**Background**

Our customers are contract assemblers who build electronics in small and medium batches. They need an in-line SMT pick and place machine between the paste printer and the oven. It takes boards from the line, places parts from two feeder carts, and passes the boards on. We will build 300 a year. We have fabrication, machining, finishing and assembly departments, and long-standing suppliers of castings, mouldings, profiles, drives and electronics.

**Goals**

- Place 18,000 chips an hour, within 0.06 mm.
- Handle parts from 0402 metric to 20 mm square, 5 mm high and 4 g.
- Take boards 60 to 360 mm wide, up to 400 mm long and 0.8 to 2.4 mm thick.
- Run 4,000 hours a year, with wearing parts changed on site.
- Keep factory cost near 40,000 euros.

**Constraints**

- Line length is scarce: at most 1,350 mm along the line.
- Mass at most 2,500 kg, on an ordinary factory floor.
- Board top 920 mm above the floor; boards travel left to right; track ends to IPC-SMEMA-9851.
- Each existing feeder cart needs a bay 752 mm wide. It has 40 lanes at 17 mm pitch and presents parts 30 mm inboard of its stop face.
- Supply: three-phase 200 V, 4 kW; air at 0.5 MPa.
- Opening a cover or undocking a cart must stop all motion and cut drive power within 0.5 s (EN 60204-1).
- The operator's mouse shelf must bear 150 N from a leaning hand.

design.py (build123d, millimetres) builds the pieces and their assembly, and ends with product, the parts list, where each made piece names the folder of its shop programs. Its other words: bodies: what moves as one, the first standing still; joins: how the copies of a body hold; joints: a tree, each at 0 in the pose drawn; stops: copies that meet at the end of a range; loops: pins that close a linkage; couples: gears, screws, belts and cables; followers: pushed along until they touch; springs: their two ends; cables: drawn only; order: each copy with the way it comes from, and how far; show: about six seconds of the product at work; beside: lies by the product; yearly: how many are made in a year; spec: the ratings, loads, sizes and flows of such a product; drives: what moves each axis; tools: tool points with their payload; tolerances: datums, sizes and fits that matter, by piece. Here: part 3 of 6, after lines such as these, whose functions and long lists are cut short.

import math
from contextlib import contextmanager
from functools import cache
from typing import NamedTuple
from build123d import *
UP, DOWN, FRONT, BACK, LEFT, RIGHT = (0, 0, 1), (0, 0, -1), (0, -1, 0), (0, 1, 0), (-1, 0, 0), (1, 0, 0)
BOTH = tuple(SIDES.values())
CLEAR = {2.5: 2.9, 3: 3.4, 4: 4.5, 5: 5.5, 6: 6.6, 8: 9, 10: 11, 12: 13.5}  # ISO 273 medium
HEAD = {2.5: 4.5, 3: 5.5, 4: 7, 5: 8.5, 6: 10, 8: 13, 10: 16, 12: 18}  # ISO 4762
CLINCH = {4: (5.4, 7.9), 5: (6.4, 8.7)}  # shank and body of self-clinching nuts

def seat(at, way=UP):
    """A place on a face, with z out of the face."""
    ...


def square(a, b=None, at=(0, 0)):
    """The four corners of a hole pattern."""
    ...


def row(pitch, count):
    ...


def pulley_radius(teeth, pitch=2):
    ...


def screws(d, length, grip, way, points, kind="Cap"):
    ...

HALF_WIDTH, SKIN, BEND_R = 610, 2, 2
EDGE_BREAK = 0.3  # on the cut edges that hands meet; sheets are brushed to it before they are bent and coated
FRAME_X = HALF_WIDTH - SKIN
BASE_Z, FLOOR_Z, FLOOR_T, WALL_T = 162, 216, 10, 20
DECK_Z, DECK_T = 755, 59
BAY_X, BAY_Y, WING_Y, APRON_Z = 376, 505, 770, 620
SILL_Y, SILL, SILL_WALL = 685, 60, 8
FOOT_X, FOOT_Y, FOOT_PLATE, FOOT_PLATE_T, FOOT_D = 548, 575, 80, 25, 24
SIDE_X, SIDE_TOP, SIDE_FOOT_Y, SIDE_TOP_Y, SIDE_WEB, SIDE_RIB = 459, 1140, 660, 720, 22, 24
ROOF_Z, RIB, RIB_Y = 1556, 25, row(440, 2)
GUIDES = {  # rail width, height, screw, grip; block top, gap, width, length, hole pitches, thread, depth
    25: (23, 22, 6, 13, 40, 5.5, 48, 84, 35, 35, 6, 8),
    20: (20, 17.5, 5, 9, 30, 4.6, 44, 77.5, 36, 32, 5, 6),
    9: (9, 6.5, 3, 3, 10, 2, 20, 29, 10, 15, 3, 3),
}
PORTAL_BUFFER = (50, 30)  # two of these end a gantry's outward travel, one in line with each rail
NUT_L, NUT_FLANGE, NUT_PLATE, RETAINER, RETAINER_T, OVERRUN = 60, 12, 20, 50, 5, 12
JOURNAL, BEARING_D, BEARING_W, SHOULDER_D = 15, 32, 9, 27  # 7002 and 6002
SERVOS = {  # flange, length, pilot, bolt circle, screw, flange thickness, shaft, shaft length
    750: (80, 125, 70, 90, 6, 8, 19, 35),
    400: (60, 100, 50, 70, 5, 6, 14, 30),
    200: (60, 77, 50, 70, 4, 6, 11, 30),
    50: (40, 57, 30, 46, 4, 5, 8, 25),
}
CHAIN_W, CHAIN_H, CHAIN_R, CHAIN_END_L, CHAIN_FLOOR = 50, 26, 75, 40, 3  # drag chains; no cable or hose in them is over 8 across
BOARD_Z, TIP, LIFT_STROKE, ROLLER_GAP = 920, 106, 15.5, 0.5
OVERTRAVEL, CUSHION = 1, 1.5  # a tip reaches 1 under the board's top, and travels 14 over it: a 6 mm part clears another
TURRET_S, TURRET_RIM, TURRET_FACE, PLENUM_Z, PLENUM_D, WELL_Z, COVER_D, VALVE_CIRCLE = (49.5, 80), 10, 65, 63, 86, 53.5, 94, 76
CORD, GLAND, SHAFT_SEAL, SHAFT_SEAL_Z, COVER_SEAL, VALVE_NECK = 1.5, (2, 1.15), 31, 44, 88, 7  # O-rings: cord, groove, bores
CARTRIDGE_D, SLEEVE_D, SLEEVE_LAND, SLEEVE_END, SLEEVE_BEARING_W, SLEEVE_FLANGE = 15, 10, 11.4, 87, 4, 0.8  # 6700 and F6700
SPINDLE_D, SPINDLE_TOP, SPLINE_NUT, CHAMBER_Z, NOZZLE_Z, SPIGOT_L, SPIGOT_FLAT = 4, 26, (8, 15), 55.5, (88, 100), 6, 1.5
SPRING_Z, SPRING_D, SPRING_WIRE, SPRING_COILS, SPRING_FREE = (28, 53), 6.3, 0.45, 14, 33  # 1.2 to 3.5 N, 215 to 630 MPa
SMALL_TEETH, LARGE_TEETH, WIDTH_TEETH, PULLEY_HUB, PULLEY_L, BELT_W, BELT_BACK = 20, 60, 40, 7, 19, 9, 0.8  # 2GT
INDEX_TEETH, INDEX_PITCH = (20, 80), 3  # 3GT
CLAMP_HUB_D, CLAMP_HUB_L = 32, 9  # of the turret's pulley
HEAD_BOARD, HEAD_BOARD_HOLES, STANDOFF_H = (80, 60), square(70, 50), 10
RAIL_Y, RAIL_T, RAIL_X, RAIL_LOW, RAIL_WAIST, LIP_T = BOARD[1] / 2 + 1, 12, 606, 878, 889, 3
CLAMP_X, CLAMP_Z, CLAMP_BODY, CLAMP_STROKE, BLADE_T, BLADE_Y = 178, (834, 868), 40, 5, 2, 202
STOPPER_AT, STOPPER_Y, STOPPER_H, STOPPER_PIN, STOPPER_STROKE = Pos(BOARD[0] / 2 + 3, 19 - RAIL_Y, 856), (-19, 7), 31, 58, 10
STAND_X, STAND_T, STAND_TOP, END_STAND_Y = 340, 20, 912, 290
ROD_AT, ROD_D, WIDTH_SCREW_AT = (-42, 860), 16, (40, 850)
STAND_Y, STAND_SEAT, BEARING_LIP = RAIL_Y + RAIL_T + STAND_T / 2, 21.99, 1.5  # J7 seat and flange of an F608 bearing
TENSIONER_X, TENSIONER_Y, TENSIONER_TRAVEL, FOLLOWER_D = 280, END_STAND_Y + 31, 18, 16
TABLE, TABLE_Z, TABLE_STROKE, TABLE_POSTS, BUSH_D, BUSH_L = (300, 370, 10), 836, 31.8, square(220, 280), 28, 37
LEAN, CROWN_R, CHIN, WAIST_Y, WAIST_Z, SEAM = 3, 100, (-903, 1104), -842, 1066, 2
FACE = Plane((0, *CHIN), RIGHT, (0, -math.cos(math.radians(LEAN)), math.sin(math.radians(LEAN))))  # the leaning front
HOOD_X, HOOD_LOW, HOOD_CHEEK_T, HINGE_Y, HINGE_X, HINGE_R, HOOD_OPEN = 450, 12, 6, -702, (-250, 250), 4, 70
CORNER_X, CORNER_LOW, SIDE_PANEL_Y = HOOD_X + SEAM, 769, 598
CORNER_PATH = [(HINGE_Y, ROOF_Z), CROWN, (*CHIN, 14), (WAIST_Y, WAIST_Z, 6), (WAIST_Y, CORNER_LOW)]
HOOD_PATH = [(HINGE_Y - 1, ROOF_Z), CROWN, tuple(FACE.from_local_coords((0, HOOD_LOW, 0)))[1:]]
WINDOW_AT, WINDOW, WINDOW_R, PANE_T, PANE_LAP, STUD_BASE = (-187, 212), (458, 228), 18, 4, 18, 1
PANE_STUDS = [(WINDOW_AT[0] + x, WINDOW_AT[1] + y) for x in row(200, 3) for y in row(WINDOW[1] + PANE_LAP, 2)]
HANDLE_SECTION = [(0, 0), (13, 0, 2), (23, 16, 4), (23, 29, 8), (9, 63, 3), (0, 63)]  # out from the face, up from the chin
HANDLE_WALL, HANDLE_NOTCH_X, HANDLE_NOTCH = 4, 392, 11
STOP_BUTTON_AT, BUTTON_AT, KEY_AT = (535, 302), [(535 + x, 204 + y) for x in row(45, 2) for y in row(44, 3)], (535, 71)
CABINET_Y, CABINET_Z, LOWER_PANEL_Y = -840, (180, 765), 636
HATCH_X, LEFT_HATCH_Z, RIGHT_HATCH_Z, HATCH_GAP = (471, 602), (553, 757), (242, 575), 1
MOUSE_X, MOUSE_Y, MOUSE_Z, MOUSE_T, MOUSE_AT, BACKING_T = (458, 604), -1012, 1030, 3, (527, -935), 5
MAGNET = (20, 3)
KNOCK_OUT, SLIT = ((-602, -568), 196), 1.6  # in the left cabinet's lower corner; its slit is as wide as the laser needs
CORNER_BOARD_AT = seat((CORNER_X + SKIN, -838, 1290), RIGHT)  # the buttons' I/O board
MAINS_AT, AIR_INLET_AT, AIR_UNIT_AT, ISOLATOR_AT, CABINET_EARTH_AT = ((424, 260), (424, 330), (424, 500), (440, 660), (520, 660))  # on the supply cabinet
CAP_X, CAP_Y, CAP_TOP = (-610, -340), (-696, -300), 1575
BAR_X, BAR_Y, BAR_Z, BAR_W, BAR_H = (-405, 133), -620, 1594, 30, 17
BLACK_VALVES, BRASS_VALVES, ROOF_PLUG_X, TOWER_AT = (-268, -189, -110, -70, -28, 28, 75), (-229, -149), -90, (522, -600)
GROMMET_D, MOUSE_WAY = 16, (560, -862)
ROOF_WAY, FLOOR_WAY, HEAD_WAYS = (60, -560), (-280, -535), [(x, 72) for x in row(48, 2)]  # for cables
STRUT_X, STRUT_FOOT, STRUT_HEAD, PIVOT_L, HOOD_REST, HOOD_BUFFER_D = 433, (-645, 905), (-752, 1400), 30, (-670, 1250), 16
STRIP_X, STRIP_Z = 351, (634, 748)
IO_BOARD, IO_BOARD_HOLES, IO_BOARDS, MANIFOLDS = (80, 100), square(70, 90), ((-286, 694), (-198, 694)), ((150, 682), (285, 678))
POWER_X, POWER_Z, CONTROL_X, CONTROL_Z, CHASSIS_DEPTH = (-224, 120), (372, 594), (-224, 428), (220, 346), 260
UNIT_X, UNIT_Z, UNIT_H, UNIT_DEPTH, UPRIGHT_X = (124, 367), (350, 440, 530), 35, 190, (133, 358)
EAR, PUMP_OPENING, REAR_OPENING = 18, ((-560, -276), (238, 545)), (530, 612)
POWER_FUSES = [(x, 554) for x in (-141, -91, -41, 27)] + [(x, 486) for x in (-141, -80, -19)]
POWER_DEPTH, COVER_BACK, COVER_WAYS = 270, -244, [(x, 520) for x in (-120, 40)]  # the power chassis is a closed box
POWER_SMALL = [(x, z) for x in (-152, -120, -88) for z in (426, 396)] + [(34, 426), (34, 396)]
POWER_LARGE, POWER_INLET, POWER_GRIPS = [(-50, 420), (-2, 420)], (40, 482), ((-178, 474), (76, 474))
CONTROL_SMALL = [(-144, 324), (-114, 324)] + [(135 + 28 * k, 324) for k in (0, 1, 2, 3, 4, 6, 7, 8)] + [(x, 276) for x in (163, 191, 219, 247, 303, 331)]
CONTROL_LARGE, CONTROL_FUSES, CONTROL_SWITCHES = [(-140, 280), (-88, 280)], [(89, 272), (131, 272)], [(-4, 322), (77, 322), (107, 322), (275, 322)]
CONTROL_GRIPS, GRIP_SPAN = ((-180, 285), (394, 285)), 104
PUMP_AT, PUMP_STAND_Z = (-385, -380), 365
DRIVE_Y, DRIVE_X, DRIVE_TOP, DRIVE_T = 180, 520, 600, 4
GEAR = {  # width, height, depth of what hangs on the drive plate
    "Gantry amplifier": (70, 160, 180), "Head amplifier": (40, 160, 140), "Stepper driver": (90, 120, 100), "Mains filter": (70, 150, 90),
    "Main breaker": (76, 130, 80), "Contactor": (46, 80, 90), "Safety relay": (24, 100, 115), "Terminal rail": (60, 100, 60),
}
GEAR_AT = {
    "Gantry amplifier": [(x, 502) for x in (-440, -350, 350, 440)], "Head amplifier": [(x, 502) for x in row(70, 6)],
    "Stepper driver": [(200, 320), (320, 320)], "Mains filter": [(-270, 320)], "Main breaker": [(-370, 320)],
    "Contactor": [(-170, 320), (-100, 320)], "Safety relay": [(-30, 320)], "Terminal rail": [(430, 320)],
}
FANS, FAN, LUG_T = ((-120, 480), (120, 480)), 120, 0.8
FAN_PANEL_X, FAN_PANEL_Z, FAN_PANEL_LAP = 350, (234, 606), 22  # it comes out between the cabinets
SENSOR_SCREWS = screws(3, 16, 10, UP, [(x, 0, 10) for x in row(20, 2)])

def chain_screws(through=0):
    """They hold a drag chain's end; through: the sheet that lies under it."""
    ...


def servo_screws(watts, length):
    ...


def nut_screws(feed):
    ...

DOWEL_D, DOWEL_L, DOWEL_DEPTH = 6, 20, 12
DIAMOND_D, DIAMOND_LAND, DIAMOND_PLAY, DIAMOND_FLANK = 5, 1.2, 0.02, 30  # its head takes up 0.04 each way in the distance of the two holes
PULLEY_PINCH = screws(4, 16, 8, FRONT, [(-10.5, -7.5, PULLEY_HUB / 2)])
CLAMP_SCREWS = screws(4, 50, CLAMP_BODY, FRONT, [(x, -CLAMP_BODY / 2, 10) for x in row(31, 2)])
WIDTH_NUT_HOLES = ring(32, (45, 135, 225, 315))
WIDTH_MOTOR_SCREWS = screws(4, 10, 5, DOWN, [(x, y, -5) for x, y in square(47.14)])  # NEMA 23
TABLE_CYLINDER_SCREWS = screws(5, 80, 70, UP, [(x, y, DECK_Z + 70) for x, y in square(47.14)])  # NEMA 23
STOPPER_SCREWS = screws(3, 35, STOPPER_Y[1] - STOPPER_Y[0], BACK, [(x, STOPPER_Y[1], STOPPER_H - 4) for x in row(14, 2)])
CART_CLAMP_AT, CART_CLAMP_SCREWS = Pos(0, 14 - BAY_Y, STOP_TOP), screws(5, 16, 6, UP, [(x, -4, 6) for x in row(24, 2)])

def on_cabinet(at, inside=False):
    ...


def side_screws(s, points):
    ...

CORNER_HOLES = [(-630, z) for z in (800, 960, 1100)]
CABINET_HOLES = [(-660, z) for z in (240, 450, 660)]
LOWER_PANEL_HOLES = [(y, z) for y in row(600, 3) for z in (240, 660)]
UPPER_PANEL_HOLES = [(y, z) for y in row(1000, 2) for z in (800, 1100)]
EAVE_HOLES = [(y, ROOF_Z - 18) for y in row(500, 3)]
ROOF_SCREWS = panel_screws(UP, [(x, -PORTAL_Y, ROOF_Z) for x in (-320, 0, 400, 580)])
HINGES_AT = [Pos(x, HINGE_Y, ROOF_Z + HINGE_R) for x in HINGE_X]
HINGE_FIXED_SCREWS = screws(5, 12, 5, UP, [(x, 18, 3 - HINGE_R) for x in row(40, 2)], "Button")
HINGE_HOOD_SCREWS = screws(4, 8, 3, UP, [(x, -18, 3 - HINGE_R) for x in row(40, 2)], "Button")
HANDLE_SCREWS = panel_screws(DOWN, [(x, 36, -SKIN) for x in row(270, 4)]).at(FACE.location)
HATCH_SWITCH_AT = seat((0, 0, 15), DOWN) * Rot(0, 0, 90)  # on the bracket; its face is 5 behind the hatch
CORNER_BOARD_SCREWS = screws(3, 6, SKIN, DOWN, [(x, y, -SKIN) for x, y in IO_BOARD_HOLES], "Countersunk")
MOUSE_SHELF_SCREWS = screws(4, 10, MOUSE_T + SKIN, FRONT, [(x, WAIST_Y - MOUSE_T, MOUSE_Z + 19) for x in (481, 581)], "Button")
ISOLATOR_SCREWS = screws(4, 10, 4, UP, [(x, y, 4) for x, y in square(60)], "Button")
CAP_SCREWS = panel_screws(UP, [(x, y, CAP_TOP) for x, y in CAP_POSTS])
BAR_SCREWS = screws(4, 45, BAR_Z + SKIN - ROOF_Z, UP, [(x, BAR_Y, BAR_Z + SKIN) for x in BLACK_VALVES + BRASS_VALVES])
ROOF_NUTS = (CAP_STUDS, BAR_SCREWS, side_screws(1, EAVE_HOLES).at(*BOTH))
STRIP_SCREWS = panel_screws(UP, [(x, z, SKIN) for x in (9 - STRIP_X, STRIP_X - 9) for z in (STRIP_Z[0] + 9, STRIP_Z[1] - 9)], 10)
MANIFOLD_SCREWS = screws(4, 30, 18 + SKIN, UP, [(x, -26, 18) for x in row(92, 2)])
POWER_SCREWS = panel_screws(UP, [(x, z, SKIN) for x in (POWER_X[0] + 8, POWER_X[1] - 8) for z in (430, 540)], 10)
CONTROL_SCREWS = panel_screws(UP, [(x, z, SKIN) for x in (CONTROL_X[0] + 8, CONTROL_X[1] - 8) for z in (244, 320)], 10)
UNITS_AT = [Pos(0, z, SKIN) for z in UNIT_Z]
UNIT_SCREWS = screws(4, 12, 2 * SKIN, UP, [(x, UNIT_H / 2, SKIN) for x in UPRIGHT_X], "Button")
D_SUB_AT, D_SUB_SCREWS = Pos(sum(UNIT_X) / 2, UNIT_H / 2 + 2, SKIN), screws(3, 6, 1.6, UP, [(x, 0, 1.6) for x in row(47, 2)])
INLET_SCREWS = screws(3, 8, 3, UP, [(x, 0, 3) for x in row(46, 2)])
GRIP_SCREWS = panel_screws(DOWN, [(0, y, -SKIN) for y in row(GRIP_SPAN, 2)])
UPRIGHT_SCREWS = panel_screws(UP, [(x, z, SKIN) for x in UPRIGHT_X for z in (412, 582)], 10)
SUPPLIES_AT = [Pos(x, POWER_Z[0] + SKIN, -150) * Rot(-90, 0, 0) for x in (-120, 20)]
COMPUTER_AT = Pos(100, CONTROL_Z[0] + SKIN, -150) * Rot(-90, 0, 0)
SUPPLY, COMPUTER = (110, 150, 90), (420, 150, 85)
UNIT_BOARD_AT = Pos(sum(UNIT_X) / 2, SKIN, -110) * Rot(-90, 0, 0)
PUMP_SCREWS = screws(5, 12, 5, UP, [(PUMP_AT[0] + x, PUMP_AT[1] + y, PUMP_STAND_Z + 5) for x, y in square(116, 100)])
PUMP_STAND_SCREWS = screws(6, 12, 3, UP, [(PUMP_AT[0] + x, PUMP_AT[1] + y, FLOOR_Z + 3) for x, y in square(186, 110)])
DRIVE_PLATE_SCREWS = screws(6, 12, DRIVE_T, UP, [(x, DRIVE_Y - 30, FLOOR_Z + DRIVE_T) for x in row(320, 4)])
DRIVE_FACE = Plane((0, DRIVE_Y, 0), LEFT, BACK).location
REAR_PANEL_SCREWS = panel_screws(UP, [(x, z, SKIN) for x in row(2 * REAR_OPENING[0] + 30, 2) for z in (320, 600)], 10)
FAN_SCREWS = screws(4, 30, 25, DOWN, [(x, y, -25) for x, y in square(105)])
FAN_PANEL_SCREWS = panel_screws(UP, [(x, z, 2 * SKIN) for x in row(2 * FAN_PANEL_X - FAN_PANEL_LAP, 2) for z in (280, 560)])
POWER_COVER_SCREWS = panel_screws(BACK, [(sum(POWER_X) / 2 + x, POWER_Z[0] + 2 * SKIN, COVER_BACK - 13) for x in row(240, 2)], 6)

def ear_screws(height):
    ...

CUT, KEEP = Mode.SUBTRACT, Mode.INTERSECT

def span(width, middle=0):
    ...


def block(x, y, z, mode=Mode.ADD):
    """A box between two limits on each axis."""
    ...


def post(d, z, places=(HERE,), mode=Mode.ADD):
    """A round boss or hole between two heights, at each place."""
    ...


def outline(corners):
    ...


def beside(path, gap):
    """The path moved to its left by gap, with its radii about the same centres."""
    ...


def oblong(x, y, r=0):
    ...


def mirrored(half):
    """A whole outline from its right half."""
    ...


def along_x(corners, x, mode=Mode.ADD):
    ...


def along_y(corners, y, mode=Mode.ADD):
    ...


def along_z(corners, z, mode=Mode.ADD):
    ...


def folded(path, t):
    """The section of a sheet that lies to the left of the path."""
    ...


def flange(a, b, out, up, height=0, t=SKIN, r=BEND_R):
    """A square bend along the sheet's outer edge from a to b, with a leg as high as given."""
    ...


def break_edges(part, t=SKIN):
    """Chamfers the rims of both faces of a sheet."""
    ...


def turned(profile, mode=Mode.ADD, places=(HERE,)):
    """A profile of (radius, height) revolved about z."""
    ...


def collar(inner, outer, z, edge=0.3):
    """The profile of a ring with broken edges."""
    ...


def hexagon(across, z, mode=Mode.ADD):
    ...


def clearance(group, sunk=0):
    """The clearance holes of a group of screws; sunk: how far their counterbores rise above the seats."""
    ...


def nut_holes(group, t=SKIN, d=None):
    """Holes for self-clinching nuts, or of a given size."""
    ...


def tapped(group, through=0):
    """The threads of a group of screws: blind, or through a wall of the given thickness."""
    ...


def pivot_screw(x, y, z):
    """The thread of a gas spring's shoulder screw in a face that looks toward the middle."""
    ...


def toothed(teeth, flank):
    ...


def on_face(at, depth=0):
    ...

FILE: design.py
@cache
def make_hood_cheek():
    with BuildPart() as part:
        x, inside, rest, z = (HOOD_X - HOOD_CHEEK_T, HOOD_X), beside(HOOD_PATH, SKIN), HOOD_REST[0] - HOOD_BUFFER_D / 2, HOOD_REST[1]
        along_x([(HINGE_Y - 2, ROOF_Z - SKIN), *inside[1:], (inside[-1][0] + 50, inside[-1][1], 10), (rest, z - 30, 6), (rest, 1440, 6), (HINGE_Y - 2, 1470)], x)
        along_x([(-860, 1200, 12), (-716, 1260, 12), (-716, 1350, 12), (-854, 1350, 12)], x, CUT)
        tapped(pivot_screw(x[0], *STRUT_HEAD), HOOD_CHEEK_T)
    return part.part


@cache
def make_window():
    with BuildPart() as part:
        along_z(oblong(span(WINDOW[0] + 26, WINDOW_AT[0]), span(WINDOW[1] + 2 * PANE_LAP + 6, WINDOW_AT[1]), 10), (-PANE_T, 0))
        post(5, (-PANE_T, 0), PANE_STUDS, CUT)
    return part.part


def handle_section():
    """The extrusion's outline and its void."""
    rim = [(corner[0], corner[1], *corner[2:]) for corner in HANDLE_SECTION]
    return rim, [(HANDLE_WALL, 16, 1), (20, 16, 1), (20, 28, 5), (7.5, 59, 1), (HANDLE_WALL, 59, 1)]


HANDLE_AT = Plane(FACE.origin, FACE.z_dir, LEFT).location  # z along the bar


@cache
def make_handle_bar():
    with BuildPart() as part:
        rim, void = handle_section()
        along_z(rim, span(2 * HOOD_X))
        along_z(void, span(2 * HOOD_X), CUT)
        for s in (-1, 1):
            block((-1, 30), (-1, HANDLE_NOTCH), (s * HANDLE_NOTCH_X, s * HOOD_X), CUT)
        tapped(HANDLE_SCREWS.inside(HANDLE_AT), HANDLE_WALL)
        chamfer([edge for end in part.faces().filter_by(Axis.Z) for edge in end.edges() if abs(edge.center().Z) > HANDLE_NOTCH_X + 1], EDGE_BREAK)
    return part.part


def corner_skin(s):
    along_x(folded(CORNER_PATH, SKIN), (s * CORNER_X, s * HALF_WIDTH))
    post(22.3, (-SKIN, 0), [on_face((s * STOP_BUTTON_AT[0], STOP_BUTTON_AT[1]))], CUT)  # IEC 60947-5-1, 22 mm


@cache
def make_left_corner(brushed=True):
    with BuildPart() as part:
        corner_skin(-1)
        if brushed:
            break_edges(part)
    return part.part


@cache
def make_right_corner(brushed=True):
    with BuildPart() as part:
        corner_skin(1)
        post(22.3, (-SKIN, 0), [on_face(KEY_AT)], CUT)
        post(16.2, (-SKIN, 0), [on_face(at) for at in BUTTON_AT], CUT)
        clearance(MOUSE_SHELF_SCREWS)
        if brushed:
            break_edges(part)
    return part.part


@cache
def make_outer_cheek(brushed=True):
    with BuildPart() as part:
        back = -SIDE_PANEL_Y - SEAM
        along_x([*beside(CORNER_PATH, SKIN)[1:], (back, CORNER_LOW), (back, ROOF_Z - SKIN)], (FRAME_X, HALF_WIDTH))
        clearance(side_screws(1, CORNER_HOLES))
        if brushed:
            break_edges(part)
    return part.part


@cache
def make_inner_cheek(brushed=True):
    with BuildPart() as part:
        inside = beside(CORNER_PATH, SKIN)
        along_x([*inside, (-810, CORNER_LOW), (-810, 1190), (-792, 1220), (-792, 1477, 30), (HINGE_Y - 4, 1510), (HINGE_Y - 4, ROOF_Z - SKIN)][1:], (CORNER_X, CORNER_X + SKIN))
        clearance(CORNER_BOARD_SCREWS.at(CORNER_BOARD_AT))
        if brushed:
            break_edges(part)
    return part.part


def cabinet(s, hatch=None):
    (low, top), y, bend = CABINET_Z, CABINET_Y, SKIN + BEND_R
    near, far, root = s * (BAY_X + bend), s * (HALF_WIDTH - bend), top - bend
    lid, high = (near + 2 * s, far - 2 * s), root - SKIN / 2  # the sides end short of the top bend, as its relief
    block((near, far), (y, y + SKIN), (low, high))
    block(lid, (y, y + SKIN), (high, root))
    flange((far, y, low), (far, y, high), (s, 0, 0), BACK, -y - LOWER_PANEL_Y - SEAM)
    flange((lid[0], y, root), (lid[1], y, root), UP, BACK, -y - WING_Y - SEAM)
    flange((near, y, low), (near, y, high), (-s, 0, 0), BACK)
    sill, apron, wing = BASE_Z + SILL + SEAM, APRON_Z - SEAM, -WING_Y - SEAM
    along_x([(y + bend, low), (-785, low), (-785, sill), (-680, sill), (-680, apron), (wing, apron), (wing, high), (y + bend, high)], (s * BAY_X, s * (BAY_X + SKIN)))
    if hatch:
        along_y(oblong(sorted(s * x for x in HATCH_X), hatch, 2), (y, y + SKIN), CUT)
    clearance(side_screws(s, CABINET_HOLES))


@cache
def make_left_cabinet(brushed=True):
    with BuildPart() as part:
        cabinet(-1, LEFT_HATCH_Z)
        (left, right), top = KNOCK_OUT
        along_y([(left, top), (right, top), (right, CABINET_Z[0] + 3), (right - SLIT, CABINET_Z[0] + 3), (right - SLIT, top - SLIT), (left, top - SLIT)], (CABINET_Y, CABINET_Y + SKIN), CUT)
        if brushed:
            break_edges(part)
    return part.part


@cache
def make_right_cabinet(brushed=True):
    with BuildPart() as part:
        cabinet(1, RIGHT_HATCH_Z)
        if brushed:
            break_edges(part)
    return part.part


@cache
def make_supply_cabinet(brushed=True):  # mains lies behind it, so it has no hatch and comes off only with a key
    with BuildPart() as part:
        cabinet(1)
        post(22.3, (-SKIN, 0), [on_cabinet(MAINS_AT)], CUT)
        post(16.2, (-SKIN, 0), [on_cabinet(AIR_INLET_AT)], CUT)
        along_y(oblong(span(47, ISOLATOR_AT[0]), span(47, ISOLATOR_AT[1]), 5), (CABINET_Y, CABINET_Y + SKIN), CUT)
        nut_holes(ISOLATOR_SCREWS.at(on_cabinet(ISOLATOR_AT)))
        if brushed:
            break_edges(part)
    return part.part


def hatch(z):
    along_y(oblong(span(HATCH_X[1] - HATCH_X[0] - 2 * HATCH_GAP), (z[0] + HATCH_GAP, z[1] - HATCH_GAP), 1.5), (0, SKIN))


@cache
def make_left_hatch(brushed=True):
    with BuildPart() as part:
        hatch(LEFT_HATCH_Z)
        if brushed:
            break_edges(part)
    return part.part


@cache
def make_right_hatch(brushed=True):
    with BuildPart() as part:
        hatch(RIGHT_HATCH_Z)
        if brushed:
            break_edges(part)
    return part.part


@cache
def make_hatch_strap():
    with BuildPart() as part:
        along_z(oblong(span(HATCH_X[1] - HATCH_X[0] + 8), span(MAGNET[0] + 12), 2), (0, SKIN))
        post(MAGNET[0] + 0.3, (0, SKIN), mode=CUT)
    return part.part


@cache
def make_hatch_bracket():
    with BuildPart() as part:
        t, rise = 3, HATCH_SWITCH_AT.position.Z
        along_y(folded([(-56, 0), (-27, 0, 2 * t), (-27, rise, t), (10, rise)], t), span(32))
        tapped(SENSOR_SCREWS.at(HATCH_SWITCH_AT), t)
    return part.part


@cache
def make_lower_panel(brushed=True):
    with BuildPart() as part:
        x = (FRAME_X, HALF_WIDTH)
        along_x(oblong(span(2 * LOWER_PANEL_Y), CABINET_Z, 2), x)
        extrude([Plane.YZ.offset(FRAME_X) * outline(oblong(span(90, y + dy), span(6, z), 3)) for y in row(460, 2) for dy in row(110, 2) for z in range(480, 580, 16)], SKIN, dir=RIGHT, mode=CUT)
        clearance(side_screws(1, LOWER_PANEL_HOLES))
        if brushed:
            break_edges(part)
    return part.part


@cache
def make_upper_panel(brushed=True):
    with BuildPart() as part:
        x = (FRAME_X, HALF_WIDTH)
        along_x(oblong(span(2 * SIDE_PANEL_Y), (CORNER_LOW, ROOF_Z - SKIN), 2), x)
        along_x(oblong(span(2 * (RAIL_Y + 30)), (RAIL_LOW - 6, BOARD_Z + 30), 8), x, CUT)
        clearance(side_screws(1, UPPER_PANEL_HOLES + EAVE_HOLES))
        if brushed:
            break_edges(part)
    return part.part


@cache
def make_roof(brushed=True):
    with BuildPart() as part:
        along_y(folded([(FRAME_X, ROOF_Z - 30), (FRAME_X, ROOF_Z, 4), (-FRAME_X, ROOF_Z, 4), (-FRAME_X, ROOF_Z - 30)], SKIN), span(2 * (-HINGE_Y - 1)))
        clearance(ROOF_SCREWS.at(*BOTH))
        post(CLEAR[5], (-5, -3), HINGE_FIXED_SCREWS.at(*HINGES_AT).at(*BOTH).seats, CUT)
        post(16.2, (ROOF_Z - SKIN, ROOF_Z), [TOWER_AT], CUT)
        post(GROMMET_D, (ROOF_Z - SKIN, ROOF_Z), [ROOF_WAY], CUT)
        for group in ROOF_NUTS:
            nut_holes(group)
        if brushed:
            break_edges(part)
    return part.part


@cache
def make_roof_rib():
    with BuildPart() as part:
        along_x(folded([(RIB, ROOF_Z - SKIN), (0, ROOF_Z - SKIN, 4), (0, ROOF_Z - SKIN - RIB)], SKIN), span(2 * (FRAME_X - 10)))
    return part.part


@cache
def make_roof_cap(brushed=True):
    with BuildPart() as part:
        bend = SKIN + BEND_R
        (left, right), (near, far), depth = (CAP_X[0] + bend, CAP_X[1] - bend), (CAP_Y[0] + bend, CAP_Y[1] - bend), CAP_TOP - ROOF_Z - 0.5
        block((left, right), (near, far), (CAP_TOP - SKIN, CAP_TOP))
        for x, out in ((left, LEFT), (right, RIGHT)):
            flange((x, near + 1, CAP_TOP), (x, far - 1, CAP_TOP), out, DOWN, depth)
        for y, out in ((near, FRONT), (far, BACK)):
            flange((left + 1, y, CAP_TOP), (right - 1, y, CAP_TOP), out, DOWN, depth)
        clearance(CAP_SCREWS)
        if brushed:
            break_edges(part)
    return part.part


@cache
def make_roof_bar(brushed=True):
    with BuildPart() as part:
        near, far = span(BAR_W, BAR_Y)
        along_x(folded([(near, BAR_Z + BAR_H), (near, BAR_Z, 4), (far, BAR_Z, 4), (far, BAR_Z + BAR_H)], SKIN), BAR_X)
        post(6, span(BAR_W), [seat((x, BAR_Y, BAR_Z + 10.5), BACK) for x in (BAR_X[0] + 9, BAR_X[1] - 9)], CUT)
        clearance(BAR_SCREWS._replace(grip=SKIN))
        if brushed:
            break_edges(part)
    return part.part


@cache
def make_mouse_shelf(brushed=True):
    with BuildPart() as part:
        t, bend, z = MOUSE_T, 2 * MOUSE_T, MOUSE_Z
        (left, right), near, far = (MOUSE_X[0] + bend, MOUSE_X[1] - bend), MOUSE_Y + bend, WAIST_Y - bend
        block((left, right), (near, far), (z, z + t))
        flange((left + 1, near, z), (right - 1, near, z), FRONT, UP, 17, t, t)
        flange((left + 1, far, z), (right - 1, far, z), BACK, UP, 27, t, t)
        for x, s in ((left, -1), (right, 1)):
            flange((x, near + 1, z), (x, far - 1, z), (s, 0, 0), UP, 0, t, t)
            along_x([(near + 1, z + bend), (far - 1, z + bend), (far - 1, z + 32), (-884, z + 56, 5), (-945, z + 22, 60), (near + 1, z + 17)], (x + s * t, x + s * bend))
            post(9, (0, t), [seat((x + s * t, -882, z + 38), (s, 0, 0))], CUT)
        post(GROMMET_D, (z, z + t), [MOUSE_WAY], CUT)
        clearance(MOUSE_SHELF_SCREWS)
        if brushed:
            break_edges(part, t)
    return part.part


@cache
def make_shelf_backing():
    with BuildPart() as part:
        along_y(oblong(MOUSE_X, (MOUSE_Z - 6, MOUSE_Z + 28), 2), (WAIST_Y + SKIN, WAIST_Y + SKIN + BACKING_T))
        tapped(MOUSE_SHELF_SCREWS, BACKING_T)
    return part.part


# ---------------------------------------------------------------- Electrical bay, on the end wall's face
def on_panel(places):
    return [Pos(x, z, SKIN) for x, z in places]


@cache
def make_io_strip():
    with BuildPart() as part:
        along_z(oblong(span(2 * STRIP_X), STRIP_Z, 2), (0, SKIN))
        clearance(STRIP_SCREWS)
        post(4.2, (0, SKIN), [(x + u, z + v) for x, z in IO_BOARDS for u, v in IO_BOARD_HOLES], CUT)
        spare = [(x + u, z) for x in (-59, 37, 224, 312) for u, z in ((-15, 738), (0, 741), (15, 738), (0, 724))] + [(x, 650) for x in (-47, -26, 53)]
        post(4.5, (0, SKIN), spare, CUT)
        clearance(MANIFOLD_SCREWS.at(*on_panel(MANIFOLDS)))
    return part.part


def chassis(x, z, depth, side, gap=30):
    """A front panel with ears, and a tray folded back from its lower edge."""
    bend = SKIN + BEND_R
    left, right = x[0] + EAR + 6, x[1] - EAR - 6
    block(x, (z[0] + bend, z[1]), (0, SKIN))
    flange((left, z[0] + bend, SKIN), (right, z[0] + bend, SKIN), FRONT, DOWN, depth)
    for edge, out in ((left, LEFT), (right, RIGHT)):
        flange((edge, z[0], -gap), (edge, z[0], SKIN - depth), out, BACK, side)


def panel_holes(fuses, small, large, grips):
    post(12.2, (0, SKIN), fuses + small, CUT)
    post(22.3, (0, SKIN), large, CUT)
    clearance(GRIP_SCREWS.at(*on_panel(grips)))


@cache
def make_power_chassis():
    with BuildPart() as part:
        chassis(POWER_X, POWER_Z, POWER_DEPTH, POWER_Z[1] - POWER_Z[0] - 2 * SKIN, 24)
        nut_holes(POWER_COVER_SCREWS)
        panel_holes(POWER_FUSES, POWER_SMALL, POWER_LARGE, POWER_GRIPS)
        along_z(oblong(span(34, POWER_INLET[0]), span(24, POWER_INLET[1]), 1), (0, SKIN), CUT)
        clearance(POWER_SCREWS)
        nut_holes(INLET_SCREWS.at(*on_panel([POWER_INLET])), d=CLEAR[3])
        nut_holes(ear_screws(SUPPLY[1]).at(*SUPPLIES_AT))
    return part.part


@cache
def make_power_cover():  # lid and back, with slots that no finger passes
    with BuildPart() as part:
        (left, right), top, floor = (POWER_X[0] + EAR + 2, POWER_X[1] - EAR - 2), POWER_Z[1] - 2 * SKIN, POWER_Z[0] + SKIN
        along_x(folded([(top, -1), (top, COVER_BACK, BEND_R), (floor, COVER_BACK, BEND_R + SKIN), (floor, COVER_BACK - 22)], SKIN), (left + 5, right - 5))
        block((left, right), (top, top + SKIN), (COVER_BACK + 6, -1))
        columns = [(left + right) / 2 + x for x in row(90, 3)]
        extrude([Plane.XZ.offset(-top - SKIN) * outline(oblong(span(70, x), span(4, z), 2)) for x in columns for z in range(-210, -110, 14)], SKIN, dir=FRONT, mode=CUT)
        extrude([Plane.XY.offset(COVER_BACK) * outline(oblong(span(70, x), span(4, y), 2)) for x in columns for y in range(410, 480, 14)], SKIN, dir=DOWN, mode=CUT)
        post(GROMMET_D, (COVER_BACK - SKIN, COVER_BACK), COVER_WAYS, CUT)
        clearance(POWER_COVER_SCREWS)
    return part.part


@cache
def make_control_chassis():
    with BuildPart() as part:
        chassis(CONTROL_X, CONTROL_Z, CHASSIS_DEPTH, 100)
        panel_holes(CONTROL_FUSES, CONTROL_SMALL, CONTROL_LARGE, CONTROL_GRIPS)
        for x, z in CONTROL_SWITCHES:
            along_z(oblong(span(8, x), span(20, z), 1), (0, SKIN), CUT)
        clearance(CONTROL_SCREWS)
        nut_holes(ear_screws(COMPUTER[1]).at(COMPUTER_AT))
    return part.part


@cache
def make_unit_chassis():
    with BuildPart() as part:
        chassis(UNIT_X, (0, UNIT_H), UNIT_DEPTH, 28)
        along_z(oblong(span(40, D_SUB_AT.position.X), span(11, D_SUB_AT.position.Y), 2), (0, SKIN), CUT)  # D-sub 25
        post(4.2, (-SKIN, 0), [UNIT_BOARD_AT * Pos(*at) for at in IO_BOARD_HOLES], CUT)
        clearance(UNIT_SCREWS)
        nut_holes(D_SUB_SCREWS.at(D_SUB_AT), d=CLEAR[3])
    return part.part


@cache
def make_rack_upright():
    with BuildPart() as part:
        along_z(oblong(span(EAR, UPRIGHT_X[0]), (UNIT_Z[0], POWER_Z[1]), 1), (0, SKIN))
        post(CLEAR[4], (0, SKIN), [(UPRIGHT_X[0], place.position.Y) for place in UPRIGHT_SCREWS.seats[:2] + UNIT_SCREWS.at(*UNITS_AT).seats[::2]], CUT)
    return part.part


@cache
def make_pump_stand():
    with BuildPart() as part:
        (x, y), top = PUMP_AT, PUMP_STAND_Z
        along_y(folded([(x - 108, FLOOR_Z), (x - 72, FLOOR_Z, 6), (x - 72, top - 3, 3), (x + 72, top - 3, 3), (x + 72, FLOOR_Z, 6), (x + 108, FLOOR_Z)], 3), span(140, y))
        clearance(PUMP_STAND_SCREWS)
        nut_holes(PUMP_SCREWS, 3)
    return part.part


@cache
def make_drive_plate():
    with BuildPart() as part:
        along_x(folded([(DRIVE_Y - 50, FLOOR_Z), (DRIVE_Y, FLOOR_Z, 2 * DRIVE_T), (DRIVE_Y, DRIVE_TOP)], DRIVE_T), span(2 * DRIVE_X))
        along_y(oblong(span(100, -60), span(50, 300), 12), (DRIVE_Y - DRIVE_T, DRIVE_Y), CUT)  # cable way
        clearance(DRIVE_PLATE_SCREWS)
        for name, places in GEAR_AT.items():
            tapped(ear_screws(GEAR[name][1]).at(*[DRIVE_FACE * Pos(*at) for at in places]), DRIVE_T)
    return part.part


@cache
def make_rear_panel():
    with BuildPart() as part:
        x = REAR_OPENING[0] + 30
        along_z(mirrored([(440, FLOOR_Z + 8), (440, 300, 10), (x, 300), (x, APRON_Z - SEAM)]), (0, SKIN))
        along_z(oblong(span(2 * (FAN_PANEL_X - FAN_PANEL_LAP)), (FAN_PANEL_Z[0] + 12, FAN_PANEL_Z[1] - 12), 6), (0, SKIN), CUT)
        clearance(REAR_PANEL_SCREWS)
        nut_holes(FAN_PANEL_SCREWS)
    return part.part


@cache
def make_fan_panel():
    with BuildPart() as part:
        along_z(oblong(span(2 * FAN_PANEL_X), FAN_PANEL_Z, 4), (0, SKIN))
        slots = [oblong(span(chord, u), span(6, z + v), 3) for u, z in FANS for v in row(10, 11) for chord in [round(2 * math.sqrt(57 ** 2 - v * v))]]
        slots += [oblong(span(90, u), span(6, z), 3) for u in row(110, 5) for z in range(260, 330, 16)]
        extrude([outline(slot) for slot in slots], SKIN, dir=UP, mode=CUT)
        clearance(FAN_PANEL_SCREWS.at(Pos(0, 0, -SKIN)))
        nut_holes(FAN_SCREWS.at(*[Pos(*at) for at in FANS]))
    return part.part


# ---------------------------------------------------------------- Standard parts
@cache
def make_screw(kind, d, length):
    with BuildPart() as part:
        shank = [(0, -length), (d / 2 - 0.12 * d, -length), (d / 2, 0.12 * d - length)]
        if kind == "Cap":
            r, top = HEAD[d] / 2, d
            turned([*shank, (d / 2, 0), (r, 0), (r, 0.9 * top), (0.9 * r, top), (0, top)])
        elif kind == "Button":
            r, top = {4: 3.8, 5: 4.75, 6: 5.25}[d], 0.55 * d
            turned([*shank, (d / 2, 0), (r, 0), (r, 0.15 * top), (0.8 * r, 0.65 * top), (0.42 * r, top), (0, top)])
        elif kind == "Countersunk":
            top = 0
            turned([*shank, (d / 2, -0.62 * d), (1.12 * d, 0), (0, 0)])
        else:
            top = 0
            turned([*shank, (d / 2, 0), (0, 0)])
        hexagon({"Cap": 0.8, "Set": 0.5}.get(kind, 0.62) * d, (top - 0.45 * d, top), CUT)
    return part.part


@cache
def make_shoulder_screw(d, length, thread, reach):
    with BuildPart() as part:
        turned([(0, -reach), (thread / 2, -reach), (thread / 2, 0), (d / 2 - 0.02, 0), (d / 2 - 0.02, length), (0.8 * d, length), (0.8 * d, length + 0.7 * d), (0, length + 0.7 * d)])
        hexagon(d / 2, (length + 0.3 * d, length + 0.7 * d), CUT)
    return part.part


@cache
def make_nut(d, across, height):
    with BuildPart() as part:
        hexagon(across, (0, height))
        post(d, (0, height), mode=CUT)
    return part.part


@cache
def make_nylon_nut():
    with BuildPart() as part:
        hexagon(7, (0, 3.2))
        turned([(0, 3.2), (3.3, 3.2), (2.8, 5), (0, 5)])
        post(4, (0, 5), mode=CUT)
    return part.part


@cache
def make_clinch_nut(d):
    with BuildPart() as part:
        shank, body = CLINCH[d]
        turned([(d / 2, -0.9), (shank / 2, -0.9), (shank / 2, 0), (body / 2, 0), (body / 2, 2), (d / 2, 2)])
    return part.part


@cache
def make_o_ring(bore):
    with BuildPart() as part:
        Torus((bore + CORD) / 2, CORD / 2)
    return part.part


@cache
def make_chain_end():
    with BuildPart() as part:
        block(span(CHAIN_W), span(CHAIN_END_L), (0, CHAIN_FLOOR))
        for s in (-1, 1):
            along_x([(-CHAIN_END_L / 2, 0), (CHAIN_END_L / 2, 0), (CHAIN_END_L / 2, CHAIN_H, 12), (-CHAIN_END_L / 2, CHAIN_H, 12)], (s * (CHAIN_W / 2 - 3), s * CHAIN_W / 2))
        clearance(chain_screws())
    return part.part


@cache
def make_earth_lug():  # drawn without its teeth
    with BuildPart() as part:
        along_z(oblong((-4, 8), span(8), 3), (0, LUG_T))
        post(4.6, (6, 17), [seat((0, 0, 2.3), RIGHT)])
        post(4.3, (0, LUG_T), mode=CUT)
    return part.part


@cache
def make_cam_follower():  # its roller is drawn fast on its stud
    with BuildPart() as part:
        turned([(0, -16), (3, -16), (3, 0), (5.5, 0), (5.5, 0.6), (FOLLOWER_D / 2, 0.6), (FOLLOWER_D / 2, 11.6), (0, 11.6)])
        hexagon(3, (8.6, 11.6), CUT)
    return part.part


@cache
def make_ring(inner, outer, height):
    with BuildPart() as part:
        turned(collar(inner, outer, (0, height), 0.2))
    return part.part


@cache
def make_stop_collar():
    with BuildPart() as part:
        turned(collar(ROD_D, 28, (0, 10)))
        post(5, (0, 14), [seat((0, 0, 5), RIGHT)], CUT)
    return part.part


@cache
def make_pin(d, length):
    with BuildPart() as part:
        turned([(0, 0), (0.4 * d, 0), (d / 2, 0.1 * d), (d / 2, length - 0.1 * d), (0.4 * d, length), (0, length)])
    return part.part


@cache
def make_diamond_pin():
    """Its round shank fills the block's blind hole, and the cheek covers its shoulder. Its smaller head bears on two lands, across the line to the round dowel."""
    with BuildPart() as part:
        r, head, neck, lead = DOWEL_D / 2, (DIAMOND_D - DIAMOND_PLAY) / 2, DOWEL_L / 2, 0.1 * DOWEL_D
        foot = neck - DOWEL_DEPTH
        turned([(0, foot), (r - lead, foot), (r, foot + lead), (r, neck), (head, neck), (head, DOWEL_L - lead), (head - lead, DOWEL_L), (0, DOWEL_L)])
        ridge = DIAMOND_LAND / 2 + head * math.tan(math.radians(DIAMOND_FLANK))
        for s in (-1, 1):
            along_z([(-head, s * DIAMOND_LAND / 2), (0, s * ridge), (head, s * DIAMOND_LAND / 2), (head, s * DOWEL_D), (-head, s * DOWEL_D)], (neck, DOWEL_L), CUT)
    return part.part


@cache
def make_disc(d, height):
    with BuildPart() as part:
        post(d, (0, height))
    return part.part


@cache
def make_standoff(height):
    with BuildPart() as part:
        post(4.2, (0, height))
        post(3, (0, height), mode=CUT)
    return part.part


@cache
def make_board_post():
    with BuildPart() as part:
        hexagon(5.5, (0, STANDOFF_H))
        post(3, (0, STANDOFF_H), mode=CUT)
    return part.part


@cache
def make_cap_post():
    with BuildPart() as part:
        hexagon(7, (0, CAP_TOP - SKIN - ROOF_Z))
        post(4, (-6, 0))
        post(4, (CAP_TOP - SKIN - ROOF_Z - 8, CAP_TOP), mode=CUT)
    return part.part


@cache
def make_weld_stud():
    with BuildPart() as part:
        turned([(0, 0), (8, 0), (8, STUD_BASE), (2, STUD_BASE), (2, 11), (0, 11)])
    return part.part


BEARINGS = {  # bore, inner ring, outside, width
    "7002": (15, 20.4, 32, 9), "6002": (15, 20.4, 32, 9), "6802": (15, 17.9, 24, 5), "F608": (8, 12.5, 22, 7),
    **dict.fromkeys(("6700", "F6700"), (SLEEVE_D, SLEEVE_LAND, CARTRIDGE_D, SLEEVE_BEARING_W)),
}
FLANGES = {"F608": (25, BEARING_LIP), "F6700": (16.5, SLEEVE_FLANGE)}


@cache
def make_inner_ring(size):
    with BuildPart() as part:
        bore, land, _, width = BEARINGS[size]
        turned(collar(bore, land, (0, width), 0.2))
    return part.part


@cache
def make_outer_ring(size):
    with BuildPart() as part:
        _, land, outside, width = BEARINGS[size]
        seal, lip, r = land / 2 + 0.15, 0.415 * outside, outside / 2
        turned([(seal, 0.3), (lip, 0.3), (lip, 0), (r - 0.3, 0), (r, 0.3), (r, width - 0.3), (r - 0.3, width), (lip, width), (lip, width - 0.3), (seal, width - 0.3)])
        if size in FLANGES:
            turned(oblong((lip, FLANGES[size][0] / 2), (0, FLANGES[size][1])))
    return part.part


@cache
def make_lock_nut():
    with BuildPart() as part:
        turned([(JOURNAL / 2, 0), (10, 0), (10, 1.5), (12.5, 1.5), (12.5, 10), (JOURNAL / 2, 10)])
        with PolarLocations(12.5, 4), Locations((0, 0, 7)):
            Box(4, 4, 6, mode=CUT)
    return part.part


@cache
def make_levelling_foot():
    with BuildPart() as part:
        turned([(0, 0), (60, 0), (60, 10), (26, 24), (18, 36), (FOOT_D / 2, 36), (FOOT_D / 2, FLOOR_Z - 4), (0, FLOOR_Z - 4)])
        hexagon(32, (36, 50))
    return part.part

# ---------------------------------------------------------------- Guides, screws and motors
def rail_section(size, play=0):
    w, h = GUIDES[size][0] / 2 + play, GUIDES[size][1]
    waist = w - 0.13 * size
    return mirrored([(w, -play), (w, 0.45 * h), (waist, 0.58 * h), (waist, 0.68 * h), (w, 0.8 * h), (w, h + play)])


@cache
def make_guide_rail(size, length, holes, pitch):
    with BuildPart() as part:
        _, height, d, grip, *_ = GUIDES[size]
        along_x(rail_section(size), span(length))
        places = [(x, 0) for x in row(pitch, holes)]
        post(CLEAR[d], (0, height), places, CUT)
        post(HEAD[d] + 0.6, (grip, height), places, CUT)
    return part.part


@cache
def make_guide_block(size):
    with BuildPart() as part:
        *_, top, gap, width, length, along, across, d, depth = GUIDES[size]
        block(span(0.66 * length), span(width), (gap, top))
        block(span(length), span(0.97 * width), (gap, 0.96 * top))
        along_x(rail_section(size, 0.1), span(length), CUT)
        post(d, (top - depth, top), square(along, across), CUT)
    return part.part


@cache
def make_ball_screw(feed):
    with BuildPart() as part:
        r, end, j = feed.d / 2, feed.thread, JOURNAL / 2
        turned([(0, -48), (5.5, -48), (6, -47.5), (6, -30), (j - 0.5, -30), (j, -29.5), (j, 0), (9.8, 0), (r, 1.5), (r, end - 1.5), (9.8, end), (j, end), (j, end + 12.5), (j - 0.5, end + 13), (0, end + 13)])
    return part.part


@cache
def make_ball_nut(feed):
    with BuildPart() as part:
        post(feed.nut_circle + 11, (0, NUT_FLANGE))
        block(span(80), span(feed.nut_d + 6), (0, NUT_FLANGE), KEEP)
        turned([(0, 0), (feed.nut_d / 2, 0), (feed.nut_d / 2, NUT_FLANGE - NUT_L + 1), (feed.nut_d / 2 - 1, NUT_FLANGE - NUT_L), (0, NUT_FLANGE - NUT_L)])
        post(feed.d, (-NUT_L, NUT_L), mode=CUT)
        clearance(nut_screws(feed))
    return part.part


WIDTH_SPAN = END_STAND_Y + STAND_Y - STAND_T
WIDTH_THREAD = WIDTH_SPAN - 2 * BEARING_LIP
WIDTH_NUT_SCREWS = screws(4, 16, 8, UP, [(x, y, 8) for x, y in WIDTH_NUT_HOLES])


@cache
def make_width_screw():
    with BuildPart() as part:
        end, lip = WIDTH_SPAN, BEARING_LIP
        turned([(0, -14), (4, -14), (4, lip), (6, lip), (6, end - lip), (4, end - lip), (4, end + 54), (0, end + 54)])
        block((3.5, 5), (-4, 4), (end + 22, end + 54), CUT)
    return part.part


@cache
def make_width_nut():
    with BuildPart() as part:
        turned([(6, -STAND_T), (11, -STAND_T), (11, 0), (20, 0), (20, 8), (6, 8)])
        clearance(WIDTH_NUT_SCREWS)
    return part.part


def pinch_screws(d, length):
    """The screws across the slits of a coupling's two hubs."""
    size, reach = (4, 10) if d > 36 else (3, 8)
    return screws(size, reach, 3, BACK, [(-0.36 * d, 2.5, z * length) for z in (0.15, 0.85)])


@cache
def make_coupling(d, length, first, second):
    with BuildPart() as part:
        hub = 0.4 * length
        turned([(first / 2, 0), (d / 2, 0), (d / 2, hub), (d / 2 - 2, hub), (d / 2 - 2, length - hub), (d / 2, length - hub), (d / 2, length), (second / 2, length), (second / 2, hub), (first / 2, hub)][:9 + (first != second)])
        for z in ((0, hub - 2), (length - hub + 2, length)):
            block((-d, 0), span(1), z, CUT)
        clearance(pinch_screws(d, length), d)
        tapped(pinch_screws(d, length), d)
    return part.part


@cache
def make_servo_case(watts):
    with BuildPart() as part:
        size, length, pilot, circle, d, flange_t, shaft, _ = SERVOS[watts]
        half, corner = size / 2, (circle - HEAD[d] - 1.6) / math.sqrt(2) - size / 2
        along_z(oblong(span(size), span(size), 2), (-flange_t, 0))
        along_z(mirrored([(corner, -half), (half, -corner), (half, corner), (corner, half)]), (18 - length, -flange_t))
        post(0.9 * min(size, circle - HEAD[d]), (-length, 18 - length))  # encoder
        block(span(min(2 * corner, 18)), (0, half + 11), (2 - length, 20 - length))  # its sockets
        post(pilot, (0, 2.5))
        turned([(0, 3), (shaft / 2 + 0.05, 3), (shaft / 2 + 0.05, -12), (0.27 * size, -12), (0.27 * size, 26 - length), (shaft / 2 + 0.05, 26 - length), (shaft / 2 + 0.05, 20 - length), (0, 20 - length)], CUT)
        clearance(servo_screws(watts, 0))
    return part.part


@cache
def make_servo_rotor(watts):
    with BuildPart() as part:
        size, length, *_, shaft, reach = SERVOS[watts]
        drum = 0.27 * size - 0.4
        turned([(0, reach), (shaft / 2 - 0.5, reach), (shaft / 2, reach - 0.5), (shaft / 2, -12.2), (drum, -12.2), (drum, 26.2 - length), (shaft / 2, 26.2 - length), (shaft / 2, 20.2 - length), (0, 20.2 - length)])
        block((shaft / 2 - 0.5, shaft), span(shaft), (6, reach), CUT)
    return part.part


STEPPERS = {14: (35, 52, 22, 5, 24), 23: (56.4, 56, 38.1, 8, 21)}  # flange, length, pilot, shaft, shaft length


@cache
def make_stepper_case(nema):
    with BuildPart() as part:
        size, length, pilot, shaft, _ = STEPPERS[nema]
        half, corner = size / 2, {14: 14, 23: 13}[nema]
        along_z(oblong(span(size), span(size), 4), (-5, 0))
        along_z(mirrored([(corner, -half), (half, -corner), (half, corner), (corner, half)]), (-length, -5))
        post(pilot, (0, 1.6))
        turned([(0, 2), (shaft / 2 + 0.05, 2), (shaft / 2 + 0.05, -10), (0.25 * size, -10), (0.25 * size, 10 - length), (0, 10 - length)], CUT)
        if nema == 14:
            post(3, (-4.5, 0), square(26), CUT)
        else:
            clearance(WIDTH_MOTOR_SCREWS)
    return part.part


@cache
def make_stepper_rotor(nema):
    with BuildPart() as part:
        size, length, _, shaft, reach = STEPPERS[nema]
        turned([(0, reach), (shaft / 2, reach), (shaft / 2, -10.2), (0.25 * size - 0.3, -10.2), (0.25 * size - 0.3, 10.2 - length), (0, 10.2 - length)])
        block((shaft / 2 - 0.5, shaft), span(shaft), (6, reach), CUT)
    return part.part


def pulley_teeth(teeth, pitch, z):
    r, half = pulley_radius(teeth, pitch), math.pi / teeth
    along_z(toothed(teeth, [(r - 0.375 * pitch, 0.55 * half), (r, 0.35 * half)]), z)


def pulley_bore(bore, hub):
    post(bore, (0, PULLEY_L), mode=CUT)
    post(3, (0, hub), [seat((0, 0, PULLEY_HUB / 2), RIGHT)], CUT)


@cache
def make_pulley(teeth, bore, hub, pitch=2):
    with BuildPart() as part:
        pulley_teeth(teeth, pitch, (PULLEY_HUB + 1, PULLEY_L - 1))
        post(hub, (0, PULLEY_HUB))
        for z in (PULLEY_HUB, PULLEY_L - 1):
            post(2 * pulley_radius(teeth, pitch) + 3.8, (z, z + 1))
        pulley_bore(bore, hub)
    return part.part


@cache
def make_turret_pulley():
    """Its slit hub clamps the shaft against the reversing torque, and a set screw on the flat clocks it."""
    with BuildPart() as part:
        pulley_teeth(INDEX_TEETH[1], INDEX_PITCH, (PULLEY_HUB + 1, PULLEY_L))
        post(2 * pulley_radius(INDEX_TEETH[1], INDEX_PITCH) - 8, (0, PULLEY_L - 3), mode=CUT)
        post(24, (0, PULLEY_L))
        post(CLAMP_HUB_D, (0, CLAMP_HUB_L))
        pulley_bore(12, CLAMP_HUB_D)
        block((-CLAMP_HUB_D / 2, 0), span(1), (0, CLAMP_HUB_L), CUT)
        block((-CLAMP_HUB_D / 2, 0), span(CLAMP_HUB_D), (CLAMP_HUB_L, CLAMP_HUB_L + 1), CUT)  # frees the jaws
        clearance(PULLEY_PINCH, CLAMP_HUB_D / 2)
        tapped(PULLEY_PINCH, CLAMP_HUB_D / 2)
    return part.part


SPLINE_TRACKS = [(0, y) for y in row(SPINDLE_D + 0.4, 2)]


@cache
def make_spindle():
    """The hollow shaft of a ball spline, with its ends machined to order."""
    with BuildPart() as part:
        top, r, collar_z, end = SPRING_Z[0], SPINDLE_D / 2, NOZZLE_Z[0], NOZZLE_Z[0] + SPIGOT_L
        turned([(1, top), (r - 0.3, top), (r, top + 0.3), (r, SLEEVE_END), (3, SLEEVE_END), (3, collar_z), (r, collar_z), (r, end - 0.4), (r - 0.4, end), (0.75, end), (0.75, top + 5), (1, top + 5)])
        post(1, (CHAMBER_Z + 1, SLEEVE_END), SPLINE_TRACKS, CUT)
        post(1.5, (-3, 3), [seat((0, 0, CHAMBER_Z + 0.8), RIGHT)], CUT)
        block((SPIGOT_FLAT, r), span(SPINDLE_D), (collar_z + 2, end), CUT)  # the nozzle's clip bears here
    return part.part


@cache
def make_spline_nut():
    with BuildPart() as part:
        z = (SLEEVE_END - SPLINE_NUT[1], SLEEVE_END)
        turned(collar(SPINDLE_D + 0.004, SPLINE_NUT[0] - 0.02, z, 0.2))
        post(0.998, z, SPLINE_TRACKS)
    return part.part


@cache
def make_nozzle():
    """Socket with its clip, and the guide of the sprung tip."""
    with BuildPart() as part:
        (top, low), r = NOZZLE_Z, SPINDLE_D / 2
        floor, room = top + SPIGOT_L, low - 2 - CUSHION
        turned([(r, top), (3.4, top), (3.7, top + 0.3), (3.7, low - 3), (5, low - 3), (5, low - 2), (3, low - 2), (3, low), (1.5, low), (1.5, low - 1), (r, low - 1), (r, room), (0.75, room), (0.75, floor), (r, floor)])
        block((SPIGOT_FLAT, r + 0.5), span(SPINDLE_D), (top + 2.5, floor))
    return part.part


@cache
def make_nozzle_tip(outside, bore):
    with BuildPart() as part:
        top, r = NOZZLE_Z[1] - 2, 1.497
        nose = [(outside / 2, TIP - 0.8), (outside / 2, TIP), (bore / 2, TIP), (bore / 2, TIP - 1), (0.6, TIP - 3.5)] if outside < 3 else [(outside / 2, TIP - 1), (outside / 2, TIP), (bore / 2, TIP), (0.6, TIP - 2)]
        turned([(0.6, top), (1.95, top), (1.95, top + 1), (r, top + 1), (r, NOZZLE_Z[1] + CUSHION + 0.5), *nose])
    return part.part


@cache
def make_belt(first, second, centres, width, thickness):  # drawn without teeth
    with BuildPart() as part:
        lean = math.asin((first - second) / centres)
        for grow, mode in ((thickness, Mode.ADD), (0, CUT)):
            a, b = first + grow, second + grow
            near, far = (a * math.sin(lean), a * math.cos(lean)), (centres + b * math.sin(lean), b * math.cos(lean))
            back = Wire([Edge.make_line(near, far), Edge.make_three_point_arc(far, (centres + b, 0), (far[0], -far[1])), Edge.make_line((far[0], -far[1]), (near[0], -near[1])), Edge.make_three_point_arc((near[0], -near[1]), (-a, 0), near)])
            extrude(Face(back), width / 2, both=True, mode=mode)
    return part.part


CYLINDERS = {25: (CLAMP_BODY, CLAMP_Z[1] - CLAMP_Z[0], CLAMP_STROKE, 4, 5), 32: (57, 70, TABLE_STROKE, TABLE_Z - DECK_Z - 70, 8)}  # body, length, stroke, rod's shoulder, thread


@cache
def make_cylinder_body(bore):
    with BuildPart() as part:
        size, length, stroke, *_ = CYLINDERS[bore]
        along_z(oblong(span(size), span(size), 3), (0, length))
        post(bore, (6, 14 + stroke), mode=CUT)
        post(12.1, (6, length), mode=CUT)
        clearance(CLAMP_SCREWS if bore == 25 else TABLE_CYLINDER_SCREWS.at(Pos(0, 0, -DECK_Z)))
    return part.part


@cache
def make_cylinder_rod(bore):
    with BuildPart() as part:
        _, length, _, shoulder, d = CYLINDERS[bore]
        post(bore - 0.1, (6, 14))
        post(12, (6, length + shoulder))
        post(d, (length + shoulder - 12, length + shoulder), mode=CUT)
    return part.part


@cache
def make_stopper_body():
    with BuildPart() as part:
        along_z(oblong(span(22), STOPPER_Y, 1.5), (0, STOPPER_H))
        post(10, (3, 8 + STOPPER_STROKE), mode=CUT)
        post(6.1, (3, STOPPER_H), mode=CUT)
        clearance(STOPPER_SCREWS)
    return part.part


@cache
def make_stopper_rod():
    with BuildPart() as part:
        turned([(0, 3), (4.95, 3), (4.95, 8), (3, 8), (3, STOPPER_PIN - 0.5), (2.5, STOPPER_PIN), (0, STOPPER_PIN)])
    return part.part


@cache
def make_cart_clamp():
    """Its hook draws the cart's pin into a vee, and so the cart against the stop."""
    with BuildPart() as part:
        along_z(oblong(span(34), span(26), 2), (0, 6))
        along_z(oblong(span(14), span(26), 2), (6, 34))
        along_x([(10, 34), (10, 46, 4), (-36, 46, 4), (-36, 26), (-30, 26), (-24, 36), (-18, 34)], span(8))
        post(7, span(18), [seat((0, 2, 39), RIGHT)])
        clearance(CART_CLAMP_SCREWS)
    return part.part


def strut_length(angle):
    turn = math.radians(angle)
    y, z = STRUT_HEAD[0] - HINGE_Y, STRUT_HEAD[1] - ROOF_Z - HINGE_R
    return math.dist(STRUT_FOOT, (HINGE_Y + y * math.cos(turn) + z * math.sin(turn), ROOF_Z + HINGE_R - y * math.sin(turn) + z * math.cos(turn)))


STRUT_L, STRUT_STROKE, STRUT_TUBE = strut_length(0), strut_length(HOOD_OPEN) - strut_length(0), 355


def strut_eye(z, wall):
    x = (wall - STRUT_X - PIVOT_L + 0.2, wall - STRUT_X - 0.2)
    post(16, x, [seat((0, 0, z), RIGHT)])
    post(8.05, (-30, 30), [seat((0, 0, z), RIGHT)], CUT)


@cache
def make_strut_rod():
    with BuildPart() as part:
        piston = STRUT_L - STRUT_TUBE + 15 + STRUT_STROKE
        post(8, (0, piston))
        post(14.9, (piston, piston + 10))
        strut_eye(0, SIDE_X)
    return part.part


@cache
def make_strut_tube():
    with BuildPart() as part:
        mouth = STRUT_L - STRUT_TUBE
        turned([(4.05, mouth), (9, mouth), (9, STRUT_L - 22), (4, STRUT_L - 18), (4, STRUT_L), (0, STRUT_L), (0, STRUT_L - 30), (7.5, STRUT_L - 30), (7.5, mouth + 15), (4.05, mouth + 15)])
        strut_eye(STRUT_L, HOOD_X - HOOD_CHEEK_T)
    return part.part


@cache
def make_hinge_leaf(moving):
    with BuildPart() as part:
        s, knuckles = (-1, [span(29.6)]) if moving else (1, [(-30, -15), (15, 30)])
        block(span(60), (s * 4.6, s * 28), (-HINGE_R, 3 - HINGE_R))
        for x in knuckles:
            post(2 * HINGE_R, x, [seat((0, 0, 0), RIGHT)])
            block(x, (0, s * 5), (-HINGE_R, 3 - HINGE_R))
        post(4.1 if moving else 4, span(60), [seat((0, 0, 0), RIGHT)], CUT if moving else Mode.ADD)
        clearance(HINGE_HOOD_SCREWS if moving else HINGE_FIXED_SCREWS)
    return part.part


@cache
def make_grommet(t):
    with BuildPart() as part:
        r = GROMMET_D / 2
        turned([(4, -2), (r - 0.5, -2), (r + 0.7, 0), (r, 0), (r, t), (r + 2, t), (r + 2, t + 1.5), (4, t + 1.5)])
    return part.part


@cache
def make_buffer(d, length, stud, reach):
    with BuildPart() as part:
        turned([(0, -reach), (stud / 2, -reach), (stud / 2, 0), (d / 2, 0), (d / 2, length), (0, length)])
    return part.part


@cache
def make_portal_buffer():
    with BuildPart() as part:
        post(PORTAL_BUFFER[0], (0, PORTAL_BUFFER[1]))
        post(8, (0, 12), mode=CUT)
    return part.part


# ---------------------------------------------------------------- Optics, air and electrics
@cache
def make_nozzle_valve():
    with BuildPart() as part:
        neck = PLENUM_Z - TURRET_FACE - SKIN  # seats on the turret, so that the cover only bears on its O-ring
        turned([(0, -10), (2.5, -10), (2.5, neck), (VALVE_NECK / 2, neck), (VALVE_NECK / 2, 0), (1.5, 0), (1.5, 5.4), (0.9, 6), (0, 6)])
        hexagon(10, (0, 3))
        post(2.5, (-10, -SKIN), mode=CUT)
        post(1.6, span(VALVE_NECK), [seat((0, 0, -SKIN - 1), RIGHT)], CUT)  # open to the plenum
        post(1, (2, 6), mode=CUT)  # open to the nozzle while the stem is pressed
    return part.part


@cache
def make_blow_cylinder():
    with BuildPart() as part:
        turned([(0, -16), (5, -16), (5, 0), (3, 0), (3, 6), (1.5, 6), (1.5, 8), (2, 8), (2, 9), (0.5, 9), (0.5, -12), (0, -12)])
        post(2.5, (4, 10), [seat((0, 0, -12), LEFT)])
    return part.part


@cache
def make_rotary_fitting():
    with BuildPart() as part:
        turned([(2, -8), (4, -8), (4, 0), (6, 0), (6, 14), (5, 14), (5, 24), (3.1, 24), (3.1, 12), (2, 12)])
        hexagon(12, (0, 5))
        post(4, (-8, 12), mode=CUT)
    return part.part
